**Kick-off memo: tethered underwater identification vehicle**

Mine clearance teams find contacts with a towed sonar, then send a diver to see what they are. They want a reusable vehicle that goes instead and shows the pilot live video and sonar. It carries no charge. We expect to build 40 a year.

**What it must do**
- Work at 300 m depth, sealed to IP68, with 1,000 m of tether out.
- Dive for 3 hours at a mean electrical load of 250 W.
- Push forward with 200 N at standstill, and make 4 knots.
- Turn on the spot, and hold depth with the hull level and no headway.
- Look straight ahead, straight up at a moored object and straight down at the seabed while the hull stays level.
- Come up by itself if power or link is lost.
- Work in anything from fresh harbour water to the open sea.

**What it must fit**
- The fleet's imaging sonar: 54 wide, 40 high, 86 mm long, 0.43 kg.
- The fleet's camera: 48 mm across, 113 mm long, 0.25 kg.
- The boats' 48 V chargers, which end at 54.6 V and give 4 A.
- A deck locker of 1,800 x 600 x 500 mm.
- One recovery hook, 25 mm thick at its bill. Hoisting from a moving deck counts as 2 g.

**Handling**
- Two people lift it: 60 kg at most.
- The crew has hand tools and a wet deck. They must make it electrically safe from outside, and ready it for the next dive without opening a dry space.

**Cost and making**
This is a premium product. Reliability comes before price, but tooling has to pay for itself at our volume. We have a general machine shop with sheet, plastics, printing and finishing work, and outside suppliers for castings, forgings, mouldings, extrusions, composites and electronics.

## Design

## What 300 m and a wet deck ask for

The sea presses with 1,025 x 9.81 x 300 = 3.02 MPa. On a 216 mm seal that is 110 kN on each end of a dry hull. Hoisting 54 kg, the weight that trims it, at 2 g gives 1,060 N. Each of two thrusters pushes with 100 N. Everything that can flood should flood, so that only the electronics, battery and motors need pressure walls.

## Four choices that set the layout

Stations are millimetres aft of the nose.

| Question | Taken | Rejected | Why it loses |
|---|---|---|---|
| Energy | battery aboard, optical fibre paid out from the stern | powered tether | 1,000 m of 10 mm cable across a 0.5 m/s current drags with 128 Pa x 1.2 x 10 m² = 1,540 N, against 200 N of thrust |
| Surge and yaw | a thruster on each side | stern propeller and rudders | rudders cannot turn the hull on the spot, and the fibre needs the stern's axis |
| Shaft sealing | magnetic coupling through a closed cup | rotary seal | a seal on an 8 mm shaft at 3,000 rpm rubs at 1.26 m/s under 30 bar |
| Looking up and down | tilting cradle behind a band window | pitching the hull | the hull must stay level |

The flooded head comes first, then a vertical thruster tunnel at station 327, the dry hull, and a flooded tail with the fibre. The side pods stand 188 mm off the axis. Their shrouds clear the hull by 2 mm, which keeps the width to 518 mm. Full opposite thrust gives up to 100 x 0.376 = 38 N·m of yaw.

One tunnel, not two, holds depth. The trim plates place the spare buoyancy at the tunnel, so cancelling it leaves the hull level.

## A hull that the sea holds shut

The hull is 230 mm across, in 6061-T6. Its plain wall is 7.5 mm, and 5 mm in four bays, the longest 144 mm. In the 5 mm wall the hoop stress is 3.02 x 115 / 5 = 69 MPa against about 240. Thick joints with inner ring frames, or a length of the 7.5 mm wall, stand between the bays. The ring frames are at most 287 mm apart; were the wall 5 mm throughout, it would buckle there at 2.6 x 69,000 x (5 / 230)^2.5 / (287 / 230 - 0.07) = 10.6 MPa.

Sections meet on spigots with two O-rings each. The end load goes through the shoulders. The narrowest is the joint ring's collar: 110,500 N on 1,424 mm² is 78 MPa. The radial screws only hold the hull together on deck. Their threads are blind, because they lie on the wet side of the seals.

The bulkheads are 18 mm thick. As a plate resting on its shoulder, the aft one sees 1.24 x 3.02 x (112 / 18)² = 145 MPa. The optical port, 44 mm off the axis, can double the 130 MPa there to 260, above the 240: the plate must be thicker round it, unless a sum that counts its rim shows less.

## Thrusters without a moving seal

A 1 mm titanium can separates the magnet rings and sees 3.02 x 16 / 1 = 48 MPa. The hub runs outside it on water-lubricated bushes and ceramic sleeves. On each side, thrust goes from hub to cup, pod, pylon and hull, so the motor's bearings carry none of it.

For 100 N, an open propeller of this disc area needs at least 100^1.5 / √(2 x 1,025 x 0.0086) = 238 W. The motor gives 1.2 N·m x 314 rad/s = 377 W. The coupling slips at 2.2 N·m, above the motor's 2.0 peak. The 80 mm pitch advances 4.0 m/s at 3,000 rpm, about twice 4 knots, so the blades still push at speed.

At the pylon's foot the thrust acts on a 75 mm lever: 7.5 N·m, or 125 N a screw.

## Tilting the sensors

The sonar lies on the tilt axis with the camera above it. The sea pushes the 14 mm shaft inward with 465 N. On its thrust washer that costs about 465 x 0.15 x 0.010 = 0.7 N·m, and the sensors' imbalance adds 0.2. The drive gives 0.25 N·m x 36 x 0.35 = 3.1 N·m, which leaves about 2 N·m for the seals. The worm's 4.8° lead holds position without power.

## Lifting by lugs, not holes

Four lugs are part of the main hull's wall, so no lifting screw pierces it. A steel band in two halves hangs on them and carries the bail. The hook pulls 45 mm aft of the band's middle, and a rest 75 mm forward takes the tipping. With the water drained, the aft lugs then carry at most 1,285 N, or 642 N each. A 4 mm band would bend with 164 MPa and have only 205 / 164 = 1.25 against yielding, which 13 kg of undrained water would use up. The band is therefore 5 mm thick and bends with 164 x (4 / 5)² = 105 MPa. Nose, tunnel section and tail, counted as nothing but water, would add 0.70 m x 0.0415 m² x 1,025 = 30 kg. At 2 g those 84 kg pull with 1,650 N and bend the band with 163 MPa, which still leaves 205 / 163 = 1.26. Each band is proof-loaded with that pull on its own hull.

## Materials and processes at 40 a year

| Pieces | Material | Process | What it asks of the shape |
|---|---|---|---|
| Hull sections, pods | 6061-T6 | turned, hard anodised | fits leave 0.02 mm of growth a face |
| Barrier cups | titanium grade 2 | turned | can and spindle in one piece |
| Head shell, tail fairing | HDPE | rotomoulded | 5 mm wall, register bored afterwards |
| Tunnel covers | ABS | formed from sheet | single curvature |
| Fins | ABS | routed | flat, 10 mm |
| Duct, shrouds, band blocks | ASA | printed | a flat face for the bed |
| Propellers | acetal | turned, ball-milled | root fillets for the cutter |
| Band, bail | 316 | laser-cut, band rolled | flat blanks |
| Floats | rigid foam | milled or turned | inside radii for the cutter |
| Trays | 5052-H32 | laser-cut, folded | open sections |

Injection and die-casting tools would not pay for themselves here.

## Power, cables and bought units

Thirteen cells in series end their charge at 13 x 4.2 = 54.6 V, as the chargers do. They hold 13 x 3.7 x 20 = 962 Wh. Motors, magnet rings, cells, connectors, altimeter, beacon and lamps are bought.

Motor leads run in dry tubes to pressure-proof hull sockets, so a flooded pod does not flood the hull. Camera and sonar cables leave through a hollow trunnion with a 20 mm bore, which passes their moulded plugs one at a time.

## Building and servicing

1. Build the rack of boards and battery on the front bulkhead.
2. Add the tunnel and head, then slide the hull sections over the rack from aft, with the band fitted before the last one.
3. Fit the side thrusters and aft bulkhead, and test under vacuum.
4. Fit the nose, covers and tail, then trim in water.

A spent fibre cassette comes out of the stern on four screws and is unplugged in the open. Unscrewing a magnetic key drops every supply rail.

## Check against the brief

| Target | Verdict |
|---|---|
| 300 m, IP68 | to be tested in a pressure chamber, once the aft bulkhead's optical port is settled; the bulkhead ports are the places to watch |
| 1,000 m of tether | to be confirmed by the pack's winder: the first metres stay aboard the boat, so a pack of 1,000 m would fall short; this one holds 1,020 m, and 1,020 - 20 = 1,000 m go out; 649 of its 762 cm³ are fibre, and the winder must confirm that this fits |
| 3 h at 250 W | met with new, warm cells: 962 / 250 = 3.8 h; not shown for cold or aged ones, which must still give 750 / 962 = 78% by their maker's data; about 1.1 h at full speed (18 A) |
| 200 N forward | to be tested; estimated 105 N a side |
| 4 knots | to be tested |
| Turn on the spot, hover level | to be tested after trimming; the tail grows about 0.1 kg lighter in water as the fibre runs out |
| Look up, ahead, down | met for the travel, ±90° to the stops; the sonar's picture through the 4 mm acrylic window is to be tested |
| Comes up by itself | to be tested at depth; trimmed 3 to 4 N light at the surface, but fibre that leads downward can pull with 3 N as it pays out, so more lift or a drop weight has to be worked out |
| Fresh to salt water | not shown yet: 53 L changes by 13 N, and twelve plates of 1.1 N come off; 15 are drawn, and the 5 mm band, 1.8 N heavier in water than a 4 mm one, takes the place of two, which leaves 13; with one to spare, weighing in water must confirm it, or foam be added |
| Fleet sonar and camera | met for size: 54 x 40 x 86 mm and 48 x 113 mm lie on the cradle; its 36 mm camera clamp and the sonar's four M4 threads have to be checked on the fleet's units |
| Charger | met: 13 x 4.2 = 54.6 V; 20 Ah / 4 A = 5 h, plus the taper at the end |
| Locker | met: 1,583 x 518 x 435 mm |
| 60 kg | met: 50 kg planned; neutral trim at 53 L would need about 54 |
| Hook, 2 g | to be tested with the proof load of 1,650 N: the hook fits a 50 mm high opening, and the band is estimated at 105 MPa drained and at most 163 MPa with water still draining |
| Safe from outside, ready without opening the hull | missed on safety: the key drops the rails, but the battery's own leads stay live inside; charging and a new cassette need no opening; the key must also open a contactor at the battery, with its own fused feed from the cells' side so that it can close it again, and the charger's way past it has to be worked out so that the unplugged socket stays dead |
| Cost | not costed; whether the rotomoulds pay at 40 a year has to be worked out |

Still open, except the last, which I accept:
- Vertical thrust beyond the spare buoyancy pitches the hull; the angle has to be worked out from its righting moment.
- About 0.3 L of leaked water uses up that buoyancy; the added lift or drop weight must allow for it.
- Set down without a stand, the vehicle rests on its altimeter and its lower fins' weights; the nose needs a skid to take that load.
- Changing the battery means taking off the tail, aft bulkhead and two hull sections.
One risk I don't accept: the magnets and steel in the thrusters give a magnetic signature that nobody has measured. It matters near mines and could set one off, so the whole vehicle must be measured with all motors running against the clearance teams' limit, and the thrusters, or whatever else takes it over, changed.

The model below has no contactor at the battery, no settled optical port, no added lift or drop weight, no nose skid and no answer to the signature yet: all of these hold up its release.

design.py (build123d, millimetres) builds the pieces and their assembly, and ends with product, the parts list, where each made piece names the folder of its shop programs. Its other words: bodies: what moves as one, the first standing still; joins: how the copies of a body hold; joints: a tree, each at 0 in the pose drawn; stops: copies that meet at the end of a range; couples: gears, screws, belts and cables; order: each copy with the way it comes from, and how far; show: about six seconds of the product at work; yearly: how many are made in a year; spec: the ratings, loads, sizes and flows of such a product; drives: what moves each axis; tools: tool points with their payload; balances: it walks, flies, swims or balances; harnesses: wires and cables with their ends, holds and runs, cut to length. Part 1 of 5:

FILE: design.py
"""Seascan: a tethered underwater identification vehicle for 300 m depth.

Hull frame: X to starboard, Y up, Z aft from the nose (the station). Angles round the hull count from starboard, upward.
"""

import functools
import math

from build123d import *


# ---- Pressure hull
HULL_R = 115
HEAD_SEAM, TUNNEL_SEAM, FORWARD_SEAM, MAIN_SEAM, AFT_SEAM, TAIL_SEAM = 256, 428, 533, 723, 1063, 1286
LAND = 1  # half the width of the collar that shows at the main seam and the tail seam
SEAL_R, TUBE_R, CHAMBER_R, FRAME_R = 108, 107.5, 102, 98  # seal bore H8, plain tube, thick wall, ring frames
BAY_R, BAY_GAP, MAIN_BAY = 110, 2, 122  # bays bored to a 5 mm wall, which yields at 104 bar; their start behind a spigot's tip, and the main hull's depth
COAT = 0.02  # by which hard anodising grows on each face; it runs through all glands, and their fits leave room for it
SPIGOT_R, SPIGOT_L, SPIGOT_SCREW = SEAL_R - 0.05 - 2 * COAT, 55, 32  # f7 once anodised
RELIEF_R, SEAL_RAMP = 109.25, 3.4  # the screws pierce a wider bore, which the O-rings pass untouched; a 20 degree ramp follows
STEP_R, SPIGOT_STEP, RING_STEP, AFT_STEP = RELIEF_R - 0.1, 36, 15, 13  # the male step that fills that bore, and its lengths
SPIGOT_GROOVES, RING_GROOVES, AFT_GROOVES = (-49.5, -42), (-29.5, -21.5, 21.5, 29.5), (-26.5, -19)
HULL_GROOVE_W, HULL_GROOVE_R = 4.8, SEAL_R - 2.8  # 20% squeeze on 3.5 mm cord
SPIGOT_FRAME, SPIGOT_ROOT, FORWARD_STEP, PYLON_FRAME = (-38, -26), 8, 67, (-23, 30)  # where the ring frames and the thick wall end
RING_HALF, AFT_SPIGOT_L, BULKHEAD_T = 36, 32, 18
SIX_ANGLES, RINSE_ANGLES, RINSE_D = range(30, 360, 60), (237, 303), 3.5
LOCK_ANGLES, LINK_ANGLES = (90, 270), (30, 150, 210, 330)
LINK_PITCH, LINK_W, LINK_T, LINK_SINK = 23, 9, 1.5, 3.3
LINK_BREAK = 0.4  # chamfer round the links' recesses
FIN_ANGLES = (45, 135, 225, 315)
TAIL_ANGLES, TAIL_SCREW, TOE_SCREW = [a + d for a in FIN_ANGLES for d in (-6, 6)], 9.5, 8
BULKHEAD_FACE = TUNNEL_SEAM - 12
PORT_THREAD, PORT_STEM, PENETRATOR_H, CONNECTOR_STEM = 12, 15, 14, 20
PORTS = {"key": (0, 452, 29, 3), "beacon": (90, 465, 31, 2), "charge": (180, 452, 29, 3), "depth": (270, 468, 37, 2)}  # angle, station, spot face, its depth
VACUUM_PORT = (90, 1088, 31, 2)
SWITCH_H, MAGNET_KEY_D, MAGNET_KEY_THREAD, MAGNET_KEY_STEM, DIMPLE = 4, 13, 6, 8, 3  # the key screws into its switch, flush
PROBE, PROBE_SEATS = (24, 8, 3), [(450, CHAMBER_R, 260), (986, BAY_R, 270), (1232, BAY_R, 270)]  # bow, battery bay and stern: station, bilge radius and angle
CONNECTORS = {"tilt": (72, 57), "altimeter": (72, -57), "lamps": (-72, -57), "camera": (-86, 12), "sonar": (-86, -12)}
CABLE_HOLE, CABLE_NOTCHES, CABLE_GROOVE = (-86, 0), [CONNECTORS[use] for use in ("tilt", "altimeter", "lamps")], 16
NOSE_THREAD, PLUG_L, VALVE_AT, OPTICAL_AT, OPTICAL_BOOT = 11, 26, (0, 88), (-14, 42), 24

# ---- Anodes and trim
# Only anode seats, countersinks and threads stay bare, so the screws bond sections, pylons and side pods to the zinc; a wave washer bonds each lead tube.
# The lift pod stands in plastic, and is bonded through its lead tube by a second washer on the bare, dry floor of the tube's seat.
ANODE_D, ANODE_T, ANODE_SEAT, ANODE_SINK = 24, 12, 25, 0.5
FRONT_ANODE, AFT_ANODES, LID_ANODE, POST_ANODE = (-74, 57), [(-90, 10), (-82, 40)], (78, 8), (44, 0)
# Plates are moved until it is 3 to 4 N light and that lift acts at the tunnel: the lift thruster then holds depth with the hull level.
# Each weighs 1.1 N in water and slides on two studs, whose nuts clamp any number up to ten. Drawn for 1025 kg/m3; fresh water takes six off each stack.
# The drawn stacks suit a 4 mm lifting band: the 5 mm one weighs 1.8 N more in water, so trimming first takes one plate off each.
TRIM_HALF, TRIM_TOP, TRIM_R, TRIM_T = 50, -32, 107, 2.5
TRIM_STUDS, STUD_L, STUD_DEPTH, AFT_TRIM_TURN = [(-38, -68), (38, -68)], 45, 10, -25  # the aft stack lies to port, against the tilt drive's list
FRONT_PLATES, AFT_PLATES = 7, 8

# ---- Head
NOSE_R, NOSE_CENTRE, NOSE_BLEND, HEAD_TAPER = 125, 129, 40, 1.3
SHELL_T, REGISTER_R = 5, 110.4
HEAD_ANGLES, DRAIN_ANGLES, HEAD_SCREW = (16, 56, 124, 164, 236, 304), (194, 346), 243
LAMP_ANGLES, LAMP_SPLAY, LAMP_D, LAMP_THREAD, LAMP_L = (22, 158, 202, 338), 44, 36, 24, 24
WINDOW_HALF, WINDOW_CORNER, WINDOW_GAP, WINDOW_T = 32, 11, 0.5, 4  # runs flush between the lamps: wider than the sonar's face, and one wavelength thick
WINDOW_ENDS, WINDOW_SCREW, WINDOW_SEAT = {90: 197, 270: 158}, 7.5, (8.5, 1.5)  # above and below, so that camera and sonar see out at every tilt
BRACKET_SPAN, BRACKET_FACE, BRACKET_HALF, BRACKET_SCREW, BRACKET_SPLAY = (183, 215), 97, 21, 207, 8
FRAME_FACE, FRAME_T, ARM_SINK, FRAME_VENT, LIMITER_HEAD = 234, 28, 9, 103, 1.5
NOSE_FLOAT, NOSE_FLOAT_T, FLOAT_SCREWS = (-60, 32, -62, 94), 32, [(-40, 0), (0, 80)]
ALTIMETER_STATION, ALTIMETER_TOP, ALTIMETER_W = 195, -119, 70
ALTIMETER_STEM, ALTIMETER_SEAT, ALTIMETER_HOLE = 14, 99, 22
ALTIMETER_SCREWS = [(x, z) for x in (-14, 14) for z in (-13, 19)]

# ---- Sensor tilt: gearhead 5.8:1 and a self-locking worm 36:1 give 209:1
TILT_STATION, TILT_RANGE = 120, 90
MODULE, WHEEL_TEETH, WORM_D, BACKLASH, WORM_HALF = 1, 36, 12, 0.15, 10
WORM_CHAMFER = 2.3 * MODULE  # 45 degrees to below the root, so that the thread runs out blunt at both ends
LEAD_ANGLE = math.asin(MODULE / WORM_D)
WORM_LEAD = math.pi * MODULE / math.cos(LEAD_ANGLE)
WHEEL_R = WHEEL_TEETH * MODULE / math.cos(LEAD_ANGLE) / 2
WHEEL_X, WHEEL_W, WHEEL_HUB, WHEEL_BORE, WORM_DROP = 60, 8, 10, 10, 24.1
KEY_W, KEY_L, KEY_X, KEY_FLOOR, SHAFT_TIP = 3, 12, WHEEL_X + 2.8, 3.2, WHEEL_X + WHEEL_HUB + 2.5  # DIN 6885 A
WORM_BEARINGS, WORM_SCREW, MOTOR_FACE, MOTOR_L, MOTOR_PCD, MOTOR_CLOCK = (-22, 28), 21.5, 35, 62, 26, 50
CASE_X, CASE_FLOOR, CASE_RIM, LID_T, LID_BOSS, CASE_WALL = 34, 42, 79, 8, 7, 10
CASE_BOX = (-36, FRAME_FACE - TILT_STATION, -52, 32)  # front, back, bottom, top
CASE_SCREWS = [(x, y) for x in (46, 68) for y in (-30, 12)]
LID_SCREWS = [(z, y) for z in (-14, 39, 92) for y in (CASE_BOX[2] + 3.2, CASE_BOX[3] - 3.2)] + [(CASE_BOX[0] + 3.2, -10), (CASE_BOX[1] - 3.2, -10)]
CARRIER_SCREWS, ENCODER_POSTS, GLAND_AT = [(-9, -36.5), (17, -36.5), (19.5, -11.5)], [(-20, 14), (20, 14)], 48
CRADLE_IN, CRADLE_T, CRADLE_W, CRADLE_RISE, CRADLE_BEND, CRADLE_CORNER = (-52, 29.5), 3, 36, 20, 3, 12
PILOT_D, CABLE_BORE, SENSOR_CABLE, CABLE_APART = 13, 20, 3.6, 2.2  # a 15 mm plug passes the bore beside the other cable
IDLE_D, IDLE_L, IDLE_FLANGE, IDLE_SCREW_R, IDLE_SINK, IDLE_SEAT = 25, 15, 42, 16.5, 3, 28
TRUNNION_D, FLANGE_D, FLANGE_T, FLANGE_SCREW_R, BUSH_SEAT, BUSH_FACE = 14, 28, 5.5, 10.5, 16, 54.8
BOSS_D, FLANGE_SINK, CARRIER_BASE, WORM_BORE = 22, 5.1, 6, 16
# Two rings stand still in the case, squeezed 13% on the ground shaft with grease between them, and the thrust washer keeps silt from them.
SHAFT_SEALS, SEAL_GROOVE_D, SEAL_GROOVE_W, GLAND_BORE = (41.7, 45.2), 17.1, 2.2, 14.3  # the lands clear the shaft by four times the bush's play
TRACK_D, SHAFT_SHOULDER = TRUNNION_D - 0.06, WHEEL_X - WHEEL_W / 2 - CRADLE_IN[1] - CRADLE_T
CARRIER_GAP = (WORM_BEARINGS[0] + 5, WORM_BEARINGS[1] - 2)
LID_GROOVE = (6.1, 8.8, 1.55)  # its edges from the outside, and its depth, for 2 mm cord
POST_X, POST_T, POST_WINDOW, POST_SCREWS, STOP_PIN, STOP_PADS = -61.8, 10, 26, (-16, 16), 8, [(14, -24.2), (-14, -24.2)]
ENCODER_X = CASE_FLOOR + 32
SONAR_FACE, SONAR_BACK, SONAR_HALF = -68, 18, 27  # on the tilt axis: looking down, its beam passes ahead of the altimeter
CAMERA_D, CAMERA_FACE, CAMERA_BACK, CLAMP_HALF, CLAMP_SCREWS = 36, -75, 38, 22, [(x, z) for x in (-22, 22) for z in (-9, 9)]
CAMERA_RISE = CRADLE_RISE + CRADLE_T + CLAMP_HALF
CAMERA_HEAD, CAMERA_LIGHT = (48, 16), (32, 43, 2)  # a ring of LEDs round the lens lights what the camera looks at, at every tilt

# ---- Tunnel section
TUNNEL_STATION, TUNNEL_R, LINER_R, MOUTH_R = 327, 57, 61, 62
LIP_R, LIP_ROOT, LIP_TOP = 60, 88, 108  # the duct ends square, proud of the covers at its sides
COVER_T, COVER_GAP, PRY_NOTCH = 3, 0.25, (1.1, 421, 425)  # a blade in the notch parts the covers: its angle and stations
COVER_SCREWS = [(-6, 274), (-6, 339), (-6, 404), (3, 269), (3, 409)]  # angle, station
RIM_ANGLES, RIM_SCREW = (5, 44, 136, 175, 186, 354), 422
STRAP_T, STRAP_ANGLES, STRAP_ENDS = 3, (-10, 7), (263, 415)
TIE_RODS, TIE_ROD_D = [(x, y) for x in (-94, 94) for y in (-37, 37)], 10
TIE_ROD_L = BULKHEAD_FACE - FRAME_FACE - FRAME_T - LIMITER_HEAD
LINER_SCREWS = [(x, y) for x in (-27, 27) for y in (-70, 70)]
FLOAT_R, FLOAT_HALF, FLOAT_L, CROWN_WING, CROWN_FLOAT = 108.5, 52, 94, 46, (58, -4, 25)  # the last: half width, underside and thickness
CROWN_SIDE, CROWN_CORNER, TRIM_GAP = 20, 9, 3  # the crown float's edge beside the lift socket, its inside radii, and its room round the trim stack
LIFT_FACE, STRUT_HALF = 22, 13  # height of the vertical pod's open end, and half the chord of its struts

# ---- Thrusters: Z runs from the pod's open end toward the propeller
THRUSTER_X, THRUSTER_STATION = 188, 1176
SIDE_POD = dict(d=64, seam=-120, stack=(-132, -82), rotor=28, lead=-43, hollow=-178)
LIFT_POD = dict(d=52, seam=-78, stack=(-90, -60), rotor=22, lead=-38, hollow=-124)
END_TURNS, CAN_FLOOR, CUP_FLATS = 6, 4, 46
CUP_SEAL_D, CUP_THREAD, FINE_PITCH, CUP_SPIGOT, SHIELD_D, SHIELD_AT = 40, 38, 1.5, -18, 36, -27
MAGNET_AT, MAGNET_L, CAN_END, SPINDLE_D, SPINDLE_END, SPINDLE_THREAD = 12, 30, 49, 14, 64, 12  # slips at 2.2 N m
CUP_FLANGE, CAN_SLEEVE, SPINDLE_SLEEVE = 4, (34, 38, 7), (SPINDLE_D, 18, 13)  # ceramic journals ahead of and behind the magnets and blades: bore, outside, length
HUB_FRONT, HUB_BORE, BUSH_BORE = 5, 46, 24
# Carbon pump bearings on ceramic: pressing takes 0.014 of the play, and water at -2 C another 0.010; full thrust is 0.3 MPa on six pads with water between them.
BUSH_PLAY, BUSH_L, THRUST_D, THRUST_T, BUSH_GROOVE = 0.15, 4, 30, 2, (3, 0.7)  # the last: the grooves' diameter and depth
POD_PLAY, POD_GLAND, POD_MOUTH = 0.03 + 2 * COAT, 1.55, (1, 2.2)  # rings are stretched 2%, and the 25 degree mouth starts 1.1 wider than they stand
GUARD_D, GUARD_BORE, GUARD_FLANGE, GUARD_SEAT = 14, 11, 32, 2.5
SPINDLE_RELIEF, SPINDLE_TIP, CONE_LOCK = 3.5, 27.5, 9  # from the spindle's shoulder
HUB_FACES = (CAN_END + THRUST_T + 1.3, SPINDLE_END - THRUST_T - 1.3)  # a bush's flange, a washer and 0.3 of play at each end
HUB_D, HUB_SCREW, SHAFT_END, SHAFT_FLAT, BLADE_AT = 52, 5, 12, 3.4, 34
DUCT_R, DUCT_FRONT, DUCT_BACK, DUCT_SCREW_R, COLLAR_L, TIP_GAP = 60, -15, 55, 28, 14, 1.5
SIDE_BLADES = dict(count=4, tip=DUCT_R - TIP_GAP, pitch=80, chords=(22, 32, 42, 44), thicknesses=(6, 4.6, 3.4, 2.6), disc=23, blend=5)  # 105 N for 1.1 N m at 3000 rpm
LIFT_BLADES = dict(count=3, tip=TUNNEL_R - TIP_GAP, pitch=36, chords=(14, 16, 14, 12), thicknesses=(5, 3, 2, 1.5), disc=19, blend=7)  # 32 N for 0.37 N m at 4000 rpm
CONE_END, SPIKE_SCREW, SPIKE_SOCKET, SPIKE_END, SPIKE_TIP = 115, 109, 14, 178, 1.5
PYLON_FOOT, PYLON_L, PYLON_W, WING_ANGLE, WING_R, FOOT_GRIP = 113, 48, 36, 50, 38, 11
FOOT_SCREWS = [(y, z) for y in (-10, 10) for z in (-15, 15)]
PYLON_STATION = THRUSTER_STATION + SIDE_POD["lead"]
LEAD_D, LEAD_BORE, LEAD_SEAT, LEAD_SEAL, LEAD_PLAY = 14, 9, 9, 3.5, 0.8  # dry tubes that carry the motor leads
LIFT_PLAY = LEAD_PLAY / 2  # the lift tube floats between two wave washers, each of which can span its whole play
# Each tube ends in a potted plug with ring contacts, which mates at any angle as the pod goes on. The hull's socket holds 70 bar open, so a flooded pod stays by itself.
RECEPTACLE_FLATS, RECEPTACLE_H, PYLON_BORE, PIN_D, PIN_L, POTTED_L = 18, 16, 21.5, 6, 20, 6
RECEPTACLE_FLANGE, FACE_RING, FACE_GROOVE = (21, 3), (14, 1.5), (18, 1.15)  # 23% squeeze, and the sea presses the ring on to the groove's inner wall
SIDE_LEAD_L = THRUSTER_X - SIDE_POD["d"] / 2 - PYLON_FOOT - RECEPTACLE_H + 2 * LEAD_SEAT - LEAD_PLAY
LIFT_LEAD_L = BULKHEAD_FACE - TUNNEL_STATION - LIFT_POD["d"] / 2 - RECEPTACLE_H + 2 * LEAD_SEAT - LEAD_PLAY
LIFT_LEAD_Y = LIFT_FACE + LIFT_POD["lead"]
SPIDER_HALF, LINER_PAD = STRUT_HALF - LIFT_LEAD_Y, FRAME_FACE + FRAME_T - TUNNEL_STATION

# ---- Tail
TAIL_END, TAIL_END_R, TAIL_KNEE, TAIL_SWEEP = 1584, 82, 1510, 330
FLOOD_STATION, FLOOD_D = 1353, 50  # the opening between the upper fins, through which the tail floods
FIN_T, FIN_TIP, FIN_FRONT, FIN_KNEE, FIN_BACK, FIN_EDGE = 10, 303, 1298, 1410, 1545, 4
TONGUE, TONGUE_R, TENON_R, FIN_SLOT = (1340, 1500), 72, 92, FIN_T + 0.3  # two frames grip the tenons of the fins' tongues, and take their bending with the fairing
FIN_FRAME_T, FIN_FRAME_R, FIN_FRAME_HALF, TAIL_ROD_R, TAIL_ROD_L = 8, 100, 76, 66, 180
TAIL_FLOAT = (TONGUE[0] + FIN_FRAME_T - TAIL_SEAM, TONGUE[1] - FIN_FRAME_T - TAIL_SEAM)
FLOAT_GAP, KEYWAY_W, KEYWAY_R, TAIL_VENT = 2.5, FIN_T + 3, TONGUE_R - 0.5, 1518  # the gap takes up the moulding's scatter
WEIGHT_R, WEIGHT_L, WEIGHT_STATION, WEIGHT_SPAN, WEIGHT_SCREWS, WEIGHT_GRIP = 24, 112, 1427, 275, (33, 89), 17
CAN_D, CAN_T, CAP_T, PACK_BORE, PACK_L, STERN_OPENING = 110, 3, 5, 62, 140, 111  # the fibre cassette, which comes out through the stern
FLARE_R, THROAT_D, GUIDE_D, GUIDE_T, GUIDE_SPIGOT, GUIDE_SCREW_R, CAP_HOLE_R = 30, 10, 140, 3, 10, 63, 41
GUIDE_FRONT = GUIDE_T - 2 * FLARE_R - 1

# ---- Lifting band
BAND_STATION, BAND_W, BAND_T, LINER_T, BAND_DROP, BAND_SCREW = 802, 68, 5, 1, 13, 24  # hoisted at 2 g, its crown bends with 105 MPa, and with at most 163 MPa before the water has drained
BAND_R = HULL_R + LINER_T + BAND_T
BLOCK_FACE, BLOCK_H, BLOCK_VENT = 126, 54, 10
HULL_LUG_R, HULL_LUG_L, HULL_LUG_W = 123, 12, 14  # part of the hull's wall, which no hole pierces; the band hangs on them
HULL_LUGS = [BAND_STATION - MAIN_SEAM + z for z in (-BAND_SCREW, BAND_SCREW)]
BAND_BAY = (HULL_LUGS[0] + HULL_LUG_L / 2 + BAY_GAP, HULL_LUGS[1] - HULL_LUG_L / 2 - BAY_GAP)  # the wall stays thick under the lugs
LUG_WINDOW = (HULL_LUG_L + 0.6, 7.2)  # length, and degrees round the hull
BAIL_T, LUG_T, BAIL_BOLTS, BAIL_BOLT_Y, REST_AT, REST_H = 8, 4, (-20, 0, 20), 130, -75, 10
BAND_TOP = math.degrees(math.acos((BAIL_T / 2 - 3) / BAND_R))  # the two halves end under the bail

# ---- Rack, battery and boards
RAIL_X, RAIL_W, RAIL_H, RAIL_TOP, YOKE_T, STEADY_T, STEADY_NOSE = 65, 10, 20, -12, 8, 12, 7
STEADY_EAR, STEADY_NOTCH = 74, (88, 9)  # the thruster sockets' leads pass the notches as the aft hull is drawn off
RAIL_FRONT, RAIL_BACK = BULKHEAD_FACE + BULKHEAD_T + YOKE_T, 1260
RAIL_ENDS = [(x, RAIL_TOP - RAIL_H / 2 + y) for x in (-RAIL_X, RAIL_X) for y in (-5, 5)]
YOKE_SCREWS = [(x, y) for x in (-40, 40) for y in (-34, -4)]
SHEET_T, TRAY_HALF, TRAY_LIP, STANDOFF_L, BOARD_T = 2, 92, 16, 8, 1.6
FORWARD_TRAY, AFT_TRAY = (488, 742), (1191, 1258)
BOARDS = {  # length along the hull, width across it, then station and side of each copy
    "Power board": (130, 80, [(665, 45)]),
    "Control board": (110, 80, [(550, -45)]),
    "Thruster drive": (56, 80, [(523, 45), (1225, 45), (1225, -45)]),
    "Computer": (56, 80, [(642, -45)]),
    "Ethernet switch": (52, 40, [(708, -24)]),
    "Fibre converter": (52, 32, [(708, -68)]),
}
HEADERS = {  # use and place of the connectors on the made boards
    "Power board": {"J1": ("battery", 56, -20), "J2": ("port drive", 56, 2), "J3": ("starboard drive", 56, 14), "J4": ("lift drive", 56, 26), "J5": ("charge", -58, -22),
                    "J6": ("key", -58, 20), "J7": ("control", -45, -33), "J8": ("computer", -14, -34), "J9": ("converter", 0, -34), "J10": ("switch", 13.75, -34)},
    "Control board": {"J1": ("supply", 40, 34), "J2": ("computer", 49, -16), "J3": ("forward bus", -26, 35), "J4": ("aft bus", 28, -34), "J5": ("tilt", -48, 22),
                      "J6": ("lamps", -48, -25), "J7": ("altimeter", -48, 8), "J8": ("depth", -48, -3.5), "J9": ("beacon", -36, -3), "J10": ("leak", -48, -14.5)},
    "Thruster drive": {"J1": ("supply", -14.2, 33), "J2": ("motor", -22, 0), "J3": ("Hall sensors", -22.5, -25.5), "J4": ("bus in", 0, -35), "J5": ("bus out", 12, -35)},
}
SOCKET_H = 4.5
SOCKETS = {  # place and width of the JST sockets on the bought units
    "Computer": {"supply": (19, 24, 8), "net": (19, 0, 8), "bus": (19, -24, 7)},
    "Ethernet switch": {"camera": (-14, -7, 11), "sonar": (0, -13, 11), "computer": (-14, 8, 8), "link": (14, -4, 8), "supply": (0, 14, 7)},
    "Fibre converter": {"net": (-13, 6, 8), "supply": (-13, -7, 6)},
    "Battery monitor": {"in": (-26, -12, 7), "odd": (-9, 8, 20), "even": (9, -8, 18), "out": (26, -12, 7)},
}
LIP_SLOTS, LIP_SLOT = {1: (500, 570, 660), -1: (500, 630, 725)}, (6, 2.5, 4.5)  # for cable ties: stations; length, width and distance from the edge
MOUNTS, MOUNT_X, MOUNT_H, BAR_MOUNT = (815, 925, 1048, 1159), 63, 3.5, 792
CELLS, CELL, CELL_PITCH, TERMINAL_X, TERMINAL_H = 13, (27, 100, 70), 30, 36, 3
BATTERY_STATION, BATTERY_L, BATTERY_FLOOR, BATTERY_HALF, BATTERY_EDGE, BATTERY_TIE = 966, 436, -78, 58, 72, 208
BASE_T, BASE_FLOOR, GRID_T = 8, 2, 4
LINK_SHEET, LINK_STRIP, LINK_HUMP, LINK_BEND, LINK_CORNER = 0.6, 18, 4, 1.5, 4  # the hump gives, so that no cell works its neighbour's terminal loose
STRIP_T, STRIP_SQUEEZE, BAR_T, BAR_W, BAR_WALL, BOLT_ACCESS = 5, 1.5, 20, 40, 2, 10  # the sponge's 330 N bow the bar by 0.35, which leaves five times its weight on the middle cell
HOOD_T, HOOD_HALF, HOOD_L, HOOD_BEND, HOOD_HOLE, HOOD_WINDOW = 1, 54, 400, 3, 12, (26, 9, 2)
CELL_FOOT = BATTERY_FLOOR + SHEET_T + BASE_FLOOR
CELL_TOP = CELL_FOOT + CELL[2]
BAR_FOOT = CELL_TOP + STRIP_T - STRIP_SQUEEZE
GRID_TOP, HOOD_TOP = RAIL_TOP + SHEET_T + GRID_T, BAR_FOOT + BAR_T + HOOD_T
CELL_AT = [(k - (CELLS - 1) / 2) * CELL_PITCH for k in range(CELLS)]
END_TERMINALS = [(CELL_AT[0], TERMINAL_X), (CELL_AT[-1], -TERMINAL_X)]
BATTERY_SCREWS, FLOOR_HOLES, FLOOR_HOLE_D = (-180, 0, 180), (-144, -48, 48, 144), 76
RUNNER_T, RUNNER_ENDS, RUNNER_SOLE, RUNNER_RAMP, RUNNER_SCREWS = 8, (-199, 264), 0.5 - FRAME_R, (40, 12), (-96, 0, 96, 188)
FUSE_AT, FUSE_EARS, FUSE_STUD, MONITOR_AT, MONITOR_EARS, UNIT_H = -120, 34, 15, 20, 56, 13
HOOD_WINDOWS = {use: (MONITOR_AT + SOCKETS["Battery monitor"][use][0], side * (BAR_W + HOOD_WINDOW[1]) / 2) for use, side in (("odd", 1), ("even", -1))}
TRAY_SCREWS = {FORWARD_TRAY: (512, 610, 724), AFT_TRAY: (1212, 1238)}
RAIL_HOLES = sorted([*TRAY_SCREWS[FORWARD_TRAY], *TRAY_SCREWS[AFT_TRAY], *(BATTERY_STATION + z for z in BATTERY_SCREWS)])

PITCH = {3: 0.5, 4: 0.7, 5: 0.8, 6: 1, 8: 1.25, 10: 1.5, 12: 1.75}  # ISO 261, coarse
CLEAR = {3: 3.4, 4: 4.5, 5: 5.5, 6: 6.6}  # ISO 273, medium
CUT = Mode.SUBTRACT
UP, DOWN = (Align.CENTER, Align.CENTER, Align.MIN), (Align.CENTER, Align.CENTER, Align.MAX)

# ---- Frames
AXIS_HEIGHT = WEIGHT_SPAN * math.sin(math.radians(FIN_ANGLES[0])) + WEIGHT_R
HULL = Location(Plane((0, 0, AXIS_HEIGHT), x_dir=(0, -1, 0), z_dir=(-1, 0, 0)))
DECK = Location(Plane((0, 0, 0), x_dir=(0, 0, 1), z_dir=(0, 1, 0)))  # x aft, y to starboard, z up
PROFILE = Plane((0, 0, 0), x_dir=(0, 0, 1), z_dir=(-1, 0, 0))  # x aft, y up, z to port
FORWARD, STARBOARD, PORT, UPWARD, DOWNWARD = Rot(180, 0, 0), Rot(0, 90, 0), Rot(0, -90, 0), Rot(-90, 0, 0), Rot(90, 0, 0)


def radial(angle, z, r=HULL_R):
    """A place on a cylinder about Z, looking outward."""
    return Rot(0, 0, angle) * Pos(r, 0, z) * STARBOARD


def circle_of(count, r, z, first=0):
    return [Rot(0, 0, first + 360 / count * k) * Pos(r, 0, z) for k in range(count)]


# ---- Features
def outline(points, plane=Plane.XZ):
    """A sketch through corners (u, v), or (u, v, radius) where they are rounded."""
    with BuildSketch(plane) as sketch:
        with BuildLine():
            Polyline([p[:2] for p in points], close=True)
        make_face()
        for u, v, radius in (p for p in points if len(p) == 3):
            fillet(sketch.vertices().sort_by_distance((u, v, 0))[0], radius)
    return sketch.sketch


def panel(u0, u1, v0, v1, radius=0, plane=Plane.XY):
    return outline([(u, v, radius) if radius else (u, v) for u, v in ((u0, v0), (u1, v0), (u1, v1), (u0, v1))], plane)


def turned(points, mode=Mode.ADD):
    """Revolves corners (r, z) about Z."""
    revolve(outline(points), Axis.Z, mode=mode)


def ring(bore, d, z0, z1, mode=Mode.ADD):
    turned([(bore / 2, z0), (d / 2, z0), (d / 2, z1), (bore / 2, z1)], mode)


def grooves(root_d, d, width, stations):
    for z in stations:
        ring(root_d, d + 1, z - width / 2, z + width / 2, CUT)


def rolled(r, thickness, angles, z0, z1, mode=Mode.ADD):
    """A strip of sheet rolled about Z on the inside radius r."""
    revolve(panel(r, r + thickness, z0, z1, plane=Plane.XZ.rotated((0, 0, angles[0]))), Axis.Z, angles[1] - angles[0], mode=mode)


def drilled(places, d, depth, above=0.2):
    with Locations(*[place * Pos(0, 0, above) for place in places]):
        Cylinder(d / 2, depth + above, align=DOWN, mode=CUT)


def teardrop(places, d, depth):
    """Radial holes in a printed piece, with a 45 degree roof."""
    drilled(places, d, depth)
    side = 0.35 * d
    for place in places:
        extrude(outline([(-side, -side), (-side, side), (-2 * side, 0)], Plane(place)), -depth, mode=CUT)


def tapped(places, d, depth):
    """Blind threads, with the tap drill two pitches deeper."""
    drilled(places, d, depth)
    drilled(places, d - PITCH[d], depth + 2 * PITCH[d])


def countersunk(places, d, depth):
    """For ISO 10642 heads."""
    drilled(places, CLEAR[d], depth)
    with Locations(*[place * Pos(0, 0, 0.5) for place in places]):
        Cone(1, 1.12 * d + 0.5, 1.12 * d - 0.5, align=DOWN, mode=CUT)


def lead_in(place, d, width=1.0):
    """A 30 degree mouth that lets an O-ring into its bore."""
    with Locations(place):
        Cone(d / 2 - width, d / 2 + width, 2 * width / math.tan(math.radians(30)), align=DOWN, mode=CUT)


def port_face(port, datum=0):
    angle, station, _, depth = port
    return radial(angle, station - datum, HULL_R - depth)


def hull_port(port, datum):
    drilled([port_face(port, datum)], port[2], 0, above=5)
    drilled([port_face(port, datum)], PORT_THREAD, 16)


def hexagon(flats, z0, z1, mode=Mode.ADD):
    with BuildSketch(Plane.XY.offset(z0)) as sketch:
        RegularPolygon(flats / 2, 6, major_radius=False)
    extrude(sketch.sketch, z1 - z0, mode=mode)


# ---- Pressure hull: each section has its origin on the axis, at a seam
def male_corners(length, step):
    """From the tip of a spigot, over its seal diameter, up to the step that takes the screws; the seam is at z = 0."""
    return [(SPIGOT_R - 0.5, -length), (SPIGOT_R, 1.4 - length), (SPIGOT_R, 0.3 - step - SEAL_RAMP), (STEP_R, 0.3 - step)]


def spigot_corners(bore):
    """The male end of a section, from the bore round to the skin; the shoulder is at z = 0. The ring frame keeps the screw holes blind."""
    front, back = SPIGOT_FRAME
    return [(bore, SPIGOT_ROOT), (CHAMBER_R, SPIGOT_ROOT), (CHAMBER_R, back), (FRAME_R, back), (FRAME_R, front), (CHAMBER_R - 1, front - 3), (CHAMBER_R - 1, -SPIGOT_L),
            *male_corners(SPIGOT_L, SPIGOT_STEP), (STEP_R, 0), (HULL_R - 0.3, 0), (HULL_R, 0.3)]


def socket_corners(z, way, step):
    """The female end of a section at z, from the skin over the relief and its ramp to the seal bore."""
    return [(HULL_R, z - way * 0.3), (HULL_R - 0.3, z), (RELIEF_R + 0.3, z), (RELIEF_R, z - way * 0.8), (RELIEF_R, z - way * step), (SEAL_R, z - way * (step + SEAL_RAMP))]


def anode_seats(places):
    """Bare spot faces, each with its thread"""
    drilled(places, ANODE_SEAT, 0, above=ANODE_SINK)
    tapped(places, 5, 9.4)


def hull_grooves(stations):
    grooves(2 * HULL_GROOVE_R, 2 * SEAL_R, HULL_GROOVE_W, stations)


def link_pockets(z, way):
    """Recesses for the joint links, open to the seam at z."""
    for angle in LINK_ANGLES:
        half = (LINK_PITCH + LINK_W + 1) / 2
        recess = panel(-half, half, -(LINK_W + 1) / 2, (LINK_W + 1) / 2, 4.5, Plane(radial(angle, z, HULL_R - LINK_BREAK)))
        extrude(recess, LINK_BREAK - LINK_SINK, mode=CUT)
        extrude(recess, 2 * LINK_BREAK, taper=-45, mode=CUT)
    drilled([radial(a, z + way * LINK_PITCH / 2) for a in LINK_ANGLES], CLEAR[4], 9)


def make_front_bulkhead():
    face, back = BULKHEAD_FACE - TUNNEL_SEAM, FORWARD_SEAM - TUNNEL_SEAM
    floor, register = face + BULKHEAD_T, HULL_R - COVER_T - 0.05
    with BuildPart() as part:
        turned([(0, face), (register - 0.5, face), (register, face + 0.5), (register, 0), (HULL_R - 0.3, 0), (HULL_R, 0.3), *socket_corners(back, 1, SPIGOT_STEP),
                (SEAL_R, back - SPIGOT_L - 1), (CHAMBER_R, back - SPIGOT_L - 1), (CHAMBER_R, floor, 3), (0, floor)])
        countersunk([radial(a, back - SPIGOT_SCREW) for a in SIX_ANGLES], 5, 9)
        drilled([radial(a, back - SPIGOT_SCREW) for a in RINSE_ANGLES], RINSE_D, 9)  # the joint drains here, on the wet side of its rings
        tapped([radial(a, RIM_SCREW - TUNNEL_SEAM, register) for a in RIM_ANGLES], 3, 7)
        for port in PORTS.values():
            hull_port(port, TUNNEL_SEAM)
        drilled([Pos(x, y, floor) for x, y in CONNECTORS.values()], 10, BULKHEAD_T)  # M10 connector ports
        tapped([Pos(x, y, face) * FORWARD for x, y in TIE_RODS + TRIM_STUDS], 6, 12)
        tapped([Pos(x, y, floor) for x, y in YOKE_SCREWS], 5, 9)
        anode_seats([Pos(*FRONT_ANODE, face + ANODE_SINK) * FORWARD])
        drilled([Pos(0, LIFT_LEAD_Y, face) * FORWARD], PORT_THREAD, BULKHEAD_T)
    return part.part


def make_forward_hull():
    length = MAIN_SEAM - LAND - FORWARD_SEAM
    bay = length + LAND - RING_HALF - BAY_GAP
    with BuildPart() as part:
        turned([*spigot_corners(BAY_R), *socket_corners(length, 1, RING_STEP - LAND), (SEAL_R, bay), (BAY_R, bay)])
        hull_grooves(SPIGOT_GROOVES)
        tapped([radial(a, -SPIGOT_SCREW, STEP_R) for a in SIX_ANGLES], 5, 7.4)
        link_pockets(length + LAND, -1)
    return part.part


def make_joint_ring():
    half = [(FRAME_R, -15), (CHAMBER_R, -19), (CHAMBER_R, -RING_HALF), *male_corners(RING_HALF, RING_STEP), (STEP_R, -LAND), (HULL_R - LINK_SINK - 0.1, -LAND)]
    with BuildPart() as part:
        turned(half + [(r, -z) for r, z in reversed(half)])
        hull_grooves(RING_GROOVES)
        tapped([radial(a, way * LINK_PITCH / 2, STEP_R) for a in LINK_ANGLES for way in (-1, 1)], 4, 7.5)
    return part.part


def main_hull_blank():
    """As turned, with a collar for each pair of lifting lugs."""
    length = AFT_SEAM - MAIN_SEAM
    bay = length - SPIGOT_L - BAY_GAP
    with BuildPart() as part:
        turned([*reversed(socket_corners(LAND, -1, RING_STEP - LAND)), *socket_corners(length, 1, SPIGOT_STEP), (SEAL_R, bay), (BAY_R, bay), (BAY_R, length - MAIN_BAY),
                (TUBE_R, length - MAIN_BAY), (TUBE_R, RING_HALF + 2), (SEAL_R, RING_HALF + 1)])
        ring(0, 2 * BAY_R, *BAND_BAY, CUT)
        for z in HULL_LUGS:
            ring(2 * SEAL_R, 2 * HULL_LUG_R, z - HULL_LUG_L / 2, z + HULL_LUG_L / 2)
    return part.part


def make_main_hull():
    length = AFT_SEAM - MAIN_SEAM
    with BuildPart() as part:
        add(main_hull_blank())
        with BuildSketch():
            Circle(HULL_LUG_R + 1)
            Circle(HULL_R, mode=CUT)
            Rectangle(3 * HULL_R, HULL_LUG_W, mode=CUT)
        extrude(amount=length, mode=CUT)
        link_pockets(0, 1)
        countersunk([radial(a, length - SPIGOT_SCREW) for a in LOCK_ANGLES], 5, 9)
        tapped([radial(a, z, HULL_LUG_R) for a in (0, 180) for z in HULL_LUGS], 6, 9)
    return part.part


def make_aft_hull():
    length, pylon = TAIL_SEAM - LAND - AFT_SEAM, PYLON_STATION - AFT_SEAM
    front, back = (pylon + z for z in PYLON_FRAME)
    bay = length + LAND - AFT_SPIGOT_L - BAY_GAP
    with BuildPart() as part:
        turned([*spigot_corners(TUBE_R), *socket_corners(length, 1, AFT_STEP - LAND), (SEAL_R, bay), (BAY_R, bay), (BAY_R, back), (FRAME_R, back), (FRAME_R, front), (TUBE_R, front)])
        hull_grooves(SPIGOT_GROOVES)
        tapped([radial(a, -SPIGOT_SCREW, STEP_R) for a in LOCK_ANGLES], 5, 7.4)
        countersunk([radial(a, length + LAND - TAIL_SCREW) for a in TAIL_ANGLES], 4, 9)
        hull_port(VACUUM_PORT, AFT_SEAM)
        for angle in (0, 180):
            pad = radial(angle, pylon, PYLON_FOOT)
            with Locations(pad):
                Box(PYLON_L + 0.4, 60, 5, align=UP, mode=CUT)
            tapped([pad * Pos(z, y) for y, z in FOOT_SCREWS], 6, 10.6)
            drilled([pad], PORT_THREAD, 18)
    return part.part


def make_aft_bulkhead():
    with BuildPart() as part:
        turned([(0, 0), (FRAME_R, 0, 3), (FRAME_R, 7 - AFT_SPIGOT_L), (FRAME_R + 4, -AFT_SPIGOT_L), *male_corners(AFT_SPIGOT_L, AFT_STEP),
                (STEP_R, -LAND), (HULL_R, -LAND), (HULL_R, LAND), (REGISTER_R, LAND), (REGISTER_R, BULKHEAD_T - 1), (REGISTER_R - 1, BULKHEAD_T), (0, BULKHEAD_T)])
        hull_grooves(AFT_GROOVES)
        tapped([radial(a, -TAIL_SCREW, STEP_R) for a in TAIL_ANGLES], 4, 7.2)
        tapped([radial(a, TAIL_SCREW, REGISTER_R) for a in TAIL_ANGLES], 4, 8.5)
        tapped([radial(a, TOE_SCREW, REGISTER_R) for a in FIN_ANGLES], 3, 7)
        anode_seats([Pos(x, y, BULKHEAD_T - ANODE_SINK) for x, y in AFT_ANODES])
        tapped([Rot(0, 0, AFT_TRIM_TURN) * Pos(x, y, BULKHEAD_T) for x, y in TRIM_STUDS], 6, 12)
        drilled([Pos(x, y, BULKHEAD_T) for x, y in (VALVE_AT, OPTICAL_AT)], 10, BULKHEAD_T)  # M10 ports
    return part.part


def make_joint_link():
    with BuildPart() as part:
        with BuildSketch():
            SlotCenterToCenter(LINK_PITCH, LINK_W)
            with GridLocations(LINK_PITCH, 0, 2, 1):
                Circle(CLEAR[4] / 2, mode=CUT)
        extrude(amount=LINK_T)
    return part.part


# ---- Lifting band: origin on the hull's axis, at the middle of the band
def band_strip(r, thickness):
    """Half the band: it goes over two lugs from the side."""
    length, angle = LUG_WINDOW
    with BuildPart() as part:
        rolled(r, thickness, (-BAND_DROP, BAND_TOP), -BAND_W / 2, BAND_W / 2)
        for z in (-BAND_SCREW, BAND_SCREW):
            rolled(r - 1, thickness + 2, (-angle / 2, angle / 2), z - length / 2, z + length / 2, CUT)
    return part.part


def make_band():
    return band_strip(HULL_R + LINER_T, BAND_T)


def make_band_liner():
    return band_strip(HULL_R, LINER_T)


def make_band_block():
    with BuildPart() as part:
        extrude(outline([(110, -BLOCK_H / 2), (BLOCK_FACE, -BLOCK_H / 2, 3), (BLOCK_FACE, BLOCK_H / 2, 3), (110, BLOCK_H / 2)], Plane.XY), BAND_W / 2, both=True)
        Cylinder(BAND_R, BAND_W, rotation=(0, 0, 180), mode=CUT)
        with Locations(*[radial(0, z, HULL_LUG_R + 0.1) for z in (-BAND_SCREW, BAND_SCREW)]):
            Box(HULL_LUG_L + 1, HULL_LUG_W + 1, 10, align=DOWN, mode=CUT)
        drilled([radial(0, z, BLOCK_FACE) for z in (-BAND_SCREW, BAND_SCREW)], CLEAR[6], 15)
        drilled([Pos(BLOCK_FACE, BLOCK_VENT) * STARBOARD], 5, 15)
    return part.part


def make_bail():
    foot = HULL_R + REST_H
    with BuildPart() as part:
        extrude(outline([(-87, foot), (-45, foot, 10), (-34, BAND_R + 1, 10), (40, BAND_R + 1, 15), (63, 146, 20), (63, 210, 14), (-25, 197, 20), (-25, 141, 10), (-87, 135, 2)], Plane.XY), BAIL_T)
        extrude(outline([(-14, 138, 5), (40, 138, 8), (53, 152, 10), (53, 198, 8), (-14, 188, 11)], Plane.XY), BAIL_T, mode=CUT)
        drilled([Pos(z, BAIL_BOLT_Y, BAIL_T) for z in BAIL_BOLTS], CLEAR[5], BAIL_T)
        tapped([Pos(REST_AT, foot, BAIL_T / 2) * DOWNWARD], 3, 6)
    return part.part


def make_bail_lug():
    with BuildPart() as part:
        extrude(outline([(-30, BAND_R - 0.05), (30, BAND_R - 0.05), (30, 138, 5), (-30, 138, 5)], Plane.XY), LUG_T)
        drilled([Pos(z, BAIL_BOLT_Y, LUG_T) for z in BAIL_BOLTS], CLEAR[5], LUG_T)
    return part.part


def make_bail_rest():
    with BuildPart() as part:
        turned([(3.25, 0), (8.5, 0), (9, 0.5), (9, REST_H - 0.5), (8.5, REST_H), (CLEAR[3] / 2, REST_H), (CLEAR[3] / 2, 5), (3.25, 5)])
    return part.part


# ---- Head: shell, window and brackets have their origin at station 0
def lamp_seat(angle, r):
    return Pos(0, 0, NOSE_CENTRE) * Rot(0, 0, angle) * Rot(0, 180 - LAMP_SPLAY, 0) * Pos(0, 0, r)


def head_side(z, inset=0.0):
    return (HULL_R - inset - (HEAD_SEAM - z) * math.tan(math.radians(HEAD_TAPER)), z)


def on_head(angles, z, inset):
    """Places under the head's tapered side, looking out square to it."""
    return [radial(a, z, head_side(z)[0]) * Rot(0, HEAD_TAPER, 0) * Pos(0, 0, -inset) for a in angles]


def window_screws(inset):
    return [radial(angle, end - WINDOW_SCREW, head_side(end - WINDOW_SCREW, inset)[0]) for angle, end in WINDOW_ENDS.items()]


def bracket_screws(inset):
    return on_head((90 - BRACKET_SPLAY, 90 + BRACKET_SPLAY), BRACKET_SCREW, inset)


def head_section(inset=0.0, end=HEAD_SEAM, whole=False):
    """The section of the head's skin, or half of it, moved in by inset."""
    (front, _), (back, _) = head_side(0, inset), head_side(end, inset)
    with BuildSketch(Plane.XZ) as sketch:
        with Locations((0, NOSE_CENTRE)):
            Circle(NOSE_R - inset)
            Rectangle(2 * HULL_R + 4, end, align=(Align.CENTER, Align.MIN))
        Polygon((-front * whole, 0), (front, 0), (back, end), (-back * whole, end), align=None, mode=Mode.INTERSECT)
        for side in (1, -1) if whole else (1,):
            fillet(sketch.vertices().sort_by_distance((side * HULL_R, 70, 0))[0], NOSE_BLEND - inset)
    return sketch.sketch


def window_slot(gap=0.0):
    with BuildPart() as slot:
        for way, end in zip((1, -1), WINDOW_ENDS.values()):
            extrude(panel(-2 * WINDOW_CORNER, end - gap, gap - WINDOW_HALF, WINDOW_HALF - gap, WINDOW_CORNER - gap, Plane(DECK)), way * HULL_R)
    return slot.part


def head_room():
    """What the shell and the thinner window enclose."""
    slot = window_slot(2 * WINDOW_GAP)
    with BuildPart() as room:
        revolve(head_section(WINDOW_T), Axis.Z)
        add(slot, mode=Mode.INTERSECT)
        revolve(head_section(SHELL_T), Axis.Z)
    return room.part


def make_head_shell():
    """Flooded."""
    slot = window_slot()
    with BuildPart() as part:
        revolve(head_section(), Axis.Z)
        revolve(head_section(SHELL_T), Axis.Z, mode=CUT)
        ring(0, 2 * REGISTER_R + 0.2, FRAME_FACE - 1, HEAD_SEAM, CUT)
        add(slot, mode=CUT)
        countersunk(bracket_screws(0.2), 4, 7)
        drilled([lamp_seat(a, NOSE_R + 1) for a in LAMP_ANGLES], LAMP_THREAD + 0.5, 9)
        countersunk(head_screws(), 5, 7)
        drilled([radial(a, HEAD_SCREW) for a in DRAIN_ANGLES], 6.5, 7)
        drilled([radial(270, ALTIMETER_STATION)], ALTIMETER_HOLE, 9)
        drilled([Pos(x, -HULL_R, ALTIMETER_STATION + z) * DOWNWARD for x, z in ALTIMETER_SCREWS], CLEAR[4], 10)
    return part.part


def head_screws():
    return [radial(a, HEAD_SCREW, HULL_R - 0.2) for a in HEAD_ANGLES]


def make_window():
    slot = window_slot(WINDOW_GAP)
    with BuildPart() as part:
        revolve(head_section(), Axis.Z)
        revolve(head_section(WINDOW_T), Axis.Z, mode=CUT)
        add(slot, mode=Mode.INTERSECT)
        drilled(window_screws(0), *WINDOW_SEAT)  # flat seats, as a cone would craze the acrylic
        drilled(window_screws(0), CLEAR[4], WINDOW_T + 1)
    return part.part

def make_window_bracket():
    """Laps the window's upper end and the shell from inside"""
    room = head_room()
    with BuildPart() as part:
        extrude(panel(*BRACKET_SPAN, -BRACKET_HALF, BRACKET_HALF, 4, Plane(DECK).offset(BRACKET_FACE)), 15)
        add(room, mode=Mode.INTERSECT)
        drilled(window_screws(WINDOW_T)[:1] + bracket_screws(SHELL_T), 5, 15)  # for heat-set inserts
    return part.part


def make_head_frame():
    seam, rim = HEAD_SEAM - FRAME_FACE, HULL_R - COVER_T - 0.05
    with BuildPart() as part:
        turned([(0, 0), (REGISTER_R - 1, 0), (REGISTER_R, 1), (REGISTER_R, seam), (rim, seam), (rim, FRAME_T - 0.5), (rim - 0.5, FRAME_T), (0, FRAME_T)])
        drilled([radial(a, HEAD_SCREW - FRAME_FACE, REGISTER_R) for a in HEAD_ANGLES], 6, 13)  # for heat-set inserts
        drilled([radial(a, HEAD_SCREW - FRAME_FACE) for a in DRAIN_ANGLES], 6.5, 22)  # flood ways
        drilled([Rot(0, 0, a) * Pos(96, 0, FRAME_T) for a in DRAIN_ANGLES], 9, FRAME_T)
        drilled([Pos(0, y, FRAME_T) for y in (-FRAME_VENT, FRAME_VENT)], 9, FRAME_T)  # drain and air vent
        drilled([Pos(0, y, FRAME_T) for y in (-36, 36)], 46, FRAME_T)
        drilled([Pos(x, y, FRAME_T) for x, y in TIE_RODS], 9, FRAME_T)  # every screw clamps a steel limiter, not the plastic
        drilled([Pos(*CABLE_HOLE, FRAME_T)], CABLE_BORE, FRAME_T)
        with BuildSketch():  # open to the rim, for the cables that come with their plugs
            for x, y in CABLE_NOTCHES:
                SlotCenterPoint((1.2 * x, 1.2 * y), (x, y), 12)
        extrude(amount=FRAME_T, mode=CUT)
        drilled([Pos(x, y, FRAME_T) for x, y in FLOAT_SCREWS], 5, FRAME_T)  # for heat-set inserts
        drilled([Pos(x, y, FRAME_T) for x, y in LINER_SCREWS + arm_screws()], 6, FRAME_T)
        drilled([Pos(x, y, FRAME_T) for x, y in arm_screws()], 9.5, ARM_SINK)
    return part.part


def arm_screws():
    return CASE_SCREWS + [(POST_X - POST_T / 2, y) for y in POST_SCREWS]


def make_nose_float():
    """Fills the room behind the sensors' sweep"""
    (port, starboard, bottom, top), (head_x, head_y) = NOSE_FLOAT, LINER_SCREWS[-1]
    with BuildPart() as part:
        extrude(outline([(port, bottom, 20), (starboard, bottom, 20), (starboard, head_y - 8, 3), (head_x - 8, head_y - 8, 9), (head_x - 8, top, 10), (port, top, 20)], Plane.XY), NOSE_FLOAT_T)
        drilled([Pos(x, y, NOSE_FLOAT_T) for x, y in FLOAT_SCREWS], CLEAR[4], NOSE_FLOAT_T)
        drilled([Pos(-head_x, head_y, NOSE_FLOAT_T)], 12, NOSE_FLOAT_T)
    return part.part


def make_altimeter_saddle():
    with BuildPart() as part:
        extrude(outline([(-36, -30, 28), (29, -30, 6), (29, 30, 6), (-36, 30, 28)], Plane(DECK).offset(ALTIMETER_TOP)), 12)
        revolve(Pos(0, 0, -ALTIMETER_STATION) * head_section(), Axis.Z, mode=CUT)
        drilled([Pos(0, ALTIMETER_TOP, 0) * DOWNWARD], ALTIMETER_HOLE, 12)
        drilled([Pos(x, ALTIMETER_TOP, z) * DOWNWARD for x, z in ALTIMETER_SCREWS], CLEAR[4], 12)
    return part.part


def make_altimeter_backing():
    """Spreads the screws' load inside the shell, and takes the window's lower end"""
    room, here = head_room(), Pos(0, 0, -ALTIMETER_STATION)
    screw = here * window_screws(WINDOW_T)[1]
    with BuildPart() as part:
        extrude(outline([(screw.position.Z - 5, -5, 3), (-21, -21, 6), (27, -21, 6), (27, 21, 6), (-21, 21, 6), (screw.position.Z - 5, 5, 3)], Plane(DECK).offset(-ALTIMETER_SEAT)), -15)
        add(here * room, mode=Mode.INTERSECT)
        drilled([screw], 5, 15)  # for a heat-set insert
        drilled([Pos(0, -ALTIMETER_SEAT, 0) * UPWARD], ALTIMETER_HOLE, 15)
        drilled([Pos(x, -ALTIMETER_SEAT, z) * UPWARD for x, z in ALTIMETER_SCREWS], CLEAR[4], 15)
    return part.part


# ---- Sensor tilt: origin on the tilt axis, amidships
def across(x, spots, way=STARBOARD):
    return [Pos(x, y, z) * way for z, y in spots]


def case_outline(inset, x):
    front, back, bottom, top = CASE_BOX
    return panel(front + inset, back - inset, bottom + inset, top - inset, 17 - inset, PROFILE.offset(-x))


def make_tilt_case():
    with BuildPart() as part:
        extrude(case_outline(0, CASE_RIM), CASE_RIM - CASE_X)
        extrude(case_outline(CASE_WALL, CASE_RIM), CASE_RIM - CASE_FLOOR, mode=CUT)
        extrude(case_outline(LID_GROOVE[0], CASE_RIM) - case_outline(LID_GROOVE[1], CASE_RIM), LID_GROOVE[2], mode=CUT)
        with Locations(*across(CASE_FLOOR, [(0, 0)])):
            Cylinder(BOSS_D / 2, BUSH_FACE - CASE_FLOOR, align=UP)
        drilled(across(BUSH_FACE, [(0, 0)]), BUSH_SEAT, 7)
        drilled(across(BUSH_FACE, [(0, 0)]), GLAND_BORE, 25)
        with Locations(*[Pos(x, 0) * STARBOARD for x in SHAFT_SEALS]):
            Cylinder(SEAL_GROOVE_D / 2, SEAL_GROOVE_W, mode=CUT)
        drilled(across(CASE_X, [(0, 0)], PORT), FLANGE_D + 2, FLANGE_SINK)
        lead_in(Pos(CASE_X + FLANGE_SINK, 0) * PORT, GLAND_BORE, 0.3)
        tapped(across(CASE_RIM, LID_SCREWS), 3, 6)
        tapped(across(CASE_FLOOR, CARRIER_SCREWS + ENCODER_POSTS), 3, 4.8)
        tapped([Pos(x, y, CASE_BOX[1]) for x, y in CASE_SCREWS], 4, 6.4)
        drilled([Pos(WHEEL_X, CASE_BOX[3], GLAND_AT) * UPWARD], 10, CASE_WALL)
    return part.part


def lid_anode():
    return across(CASE_RIM + LID_T - ANODE_SINK, [LID_ANODE])[0]


def post_anode():
    return across(POST_X - ANODE_SINK, [POST_ANODE])[0]


def make_tilt_lid():
    with BuildPart() as part:
        extrude(case_outline(0, CASE_RIM + LID_T), LID_T)
        with Locations(*across(CASE_RIM, [LID_ANODE])):
            Cylinder(7, LID_BOSS, align=DOWN)
        drilled(across(CASE_RIM + LID_T, LID_SCREWS), CLEAR[3], LID_T)
        anode_seats([lid_anode()])
    return part.part


def motor_screws(z):
    return circle_of(2, MOTOR_PCD / 2, z, MOTOR_CLOCK)


def make_worm_carrier():
    front = WORM_BEARINGS[0] - 3
    with BuildPart() as part:
        extrude(outline([(front, -41, 7), (MOTOR_FACE, -41), (MOTOR_FACE, -7), (15, -7, 2), (8, -11.5, 7), (-12, -11.5, 7), (-17, -10.5), (front, -10.5)], PROFILE.offset(-74)), 74 - CASE_FLOOR)
        extrude(panel(*CARRIER_GAP, -45, 0, plane=PROFILE.offset(-74)), 74 - CASE_FLOOR - CARRIER_BASE, mode=CUT)
        worm = Pos(WHEEL_X, -WORM_DROP, MOTOR_FACE)
        drilled([worm], 19, MOTOR_FACE - WORM_BEARINGS[0])  # seats of two 6800 bearings
        drilled([worm], 16, MOTOR_FACE - front)
        drilled([worm * place for place in motor_screws(0)], CLEAR[3], MOTOR_FACE - front)  # the driver passes the front cheek
        drilled(across(CASE_FLOOR + CARRIER_BASE, CARRIER_SCREWS), CLEAR[3], CARRIER_BASE)
    return part.part
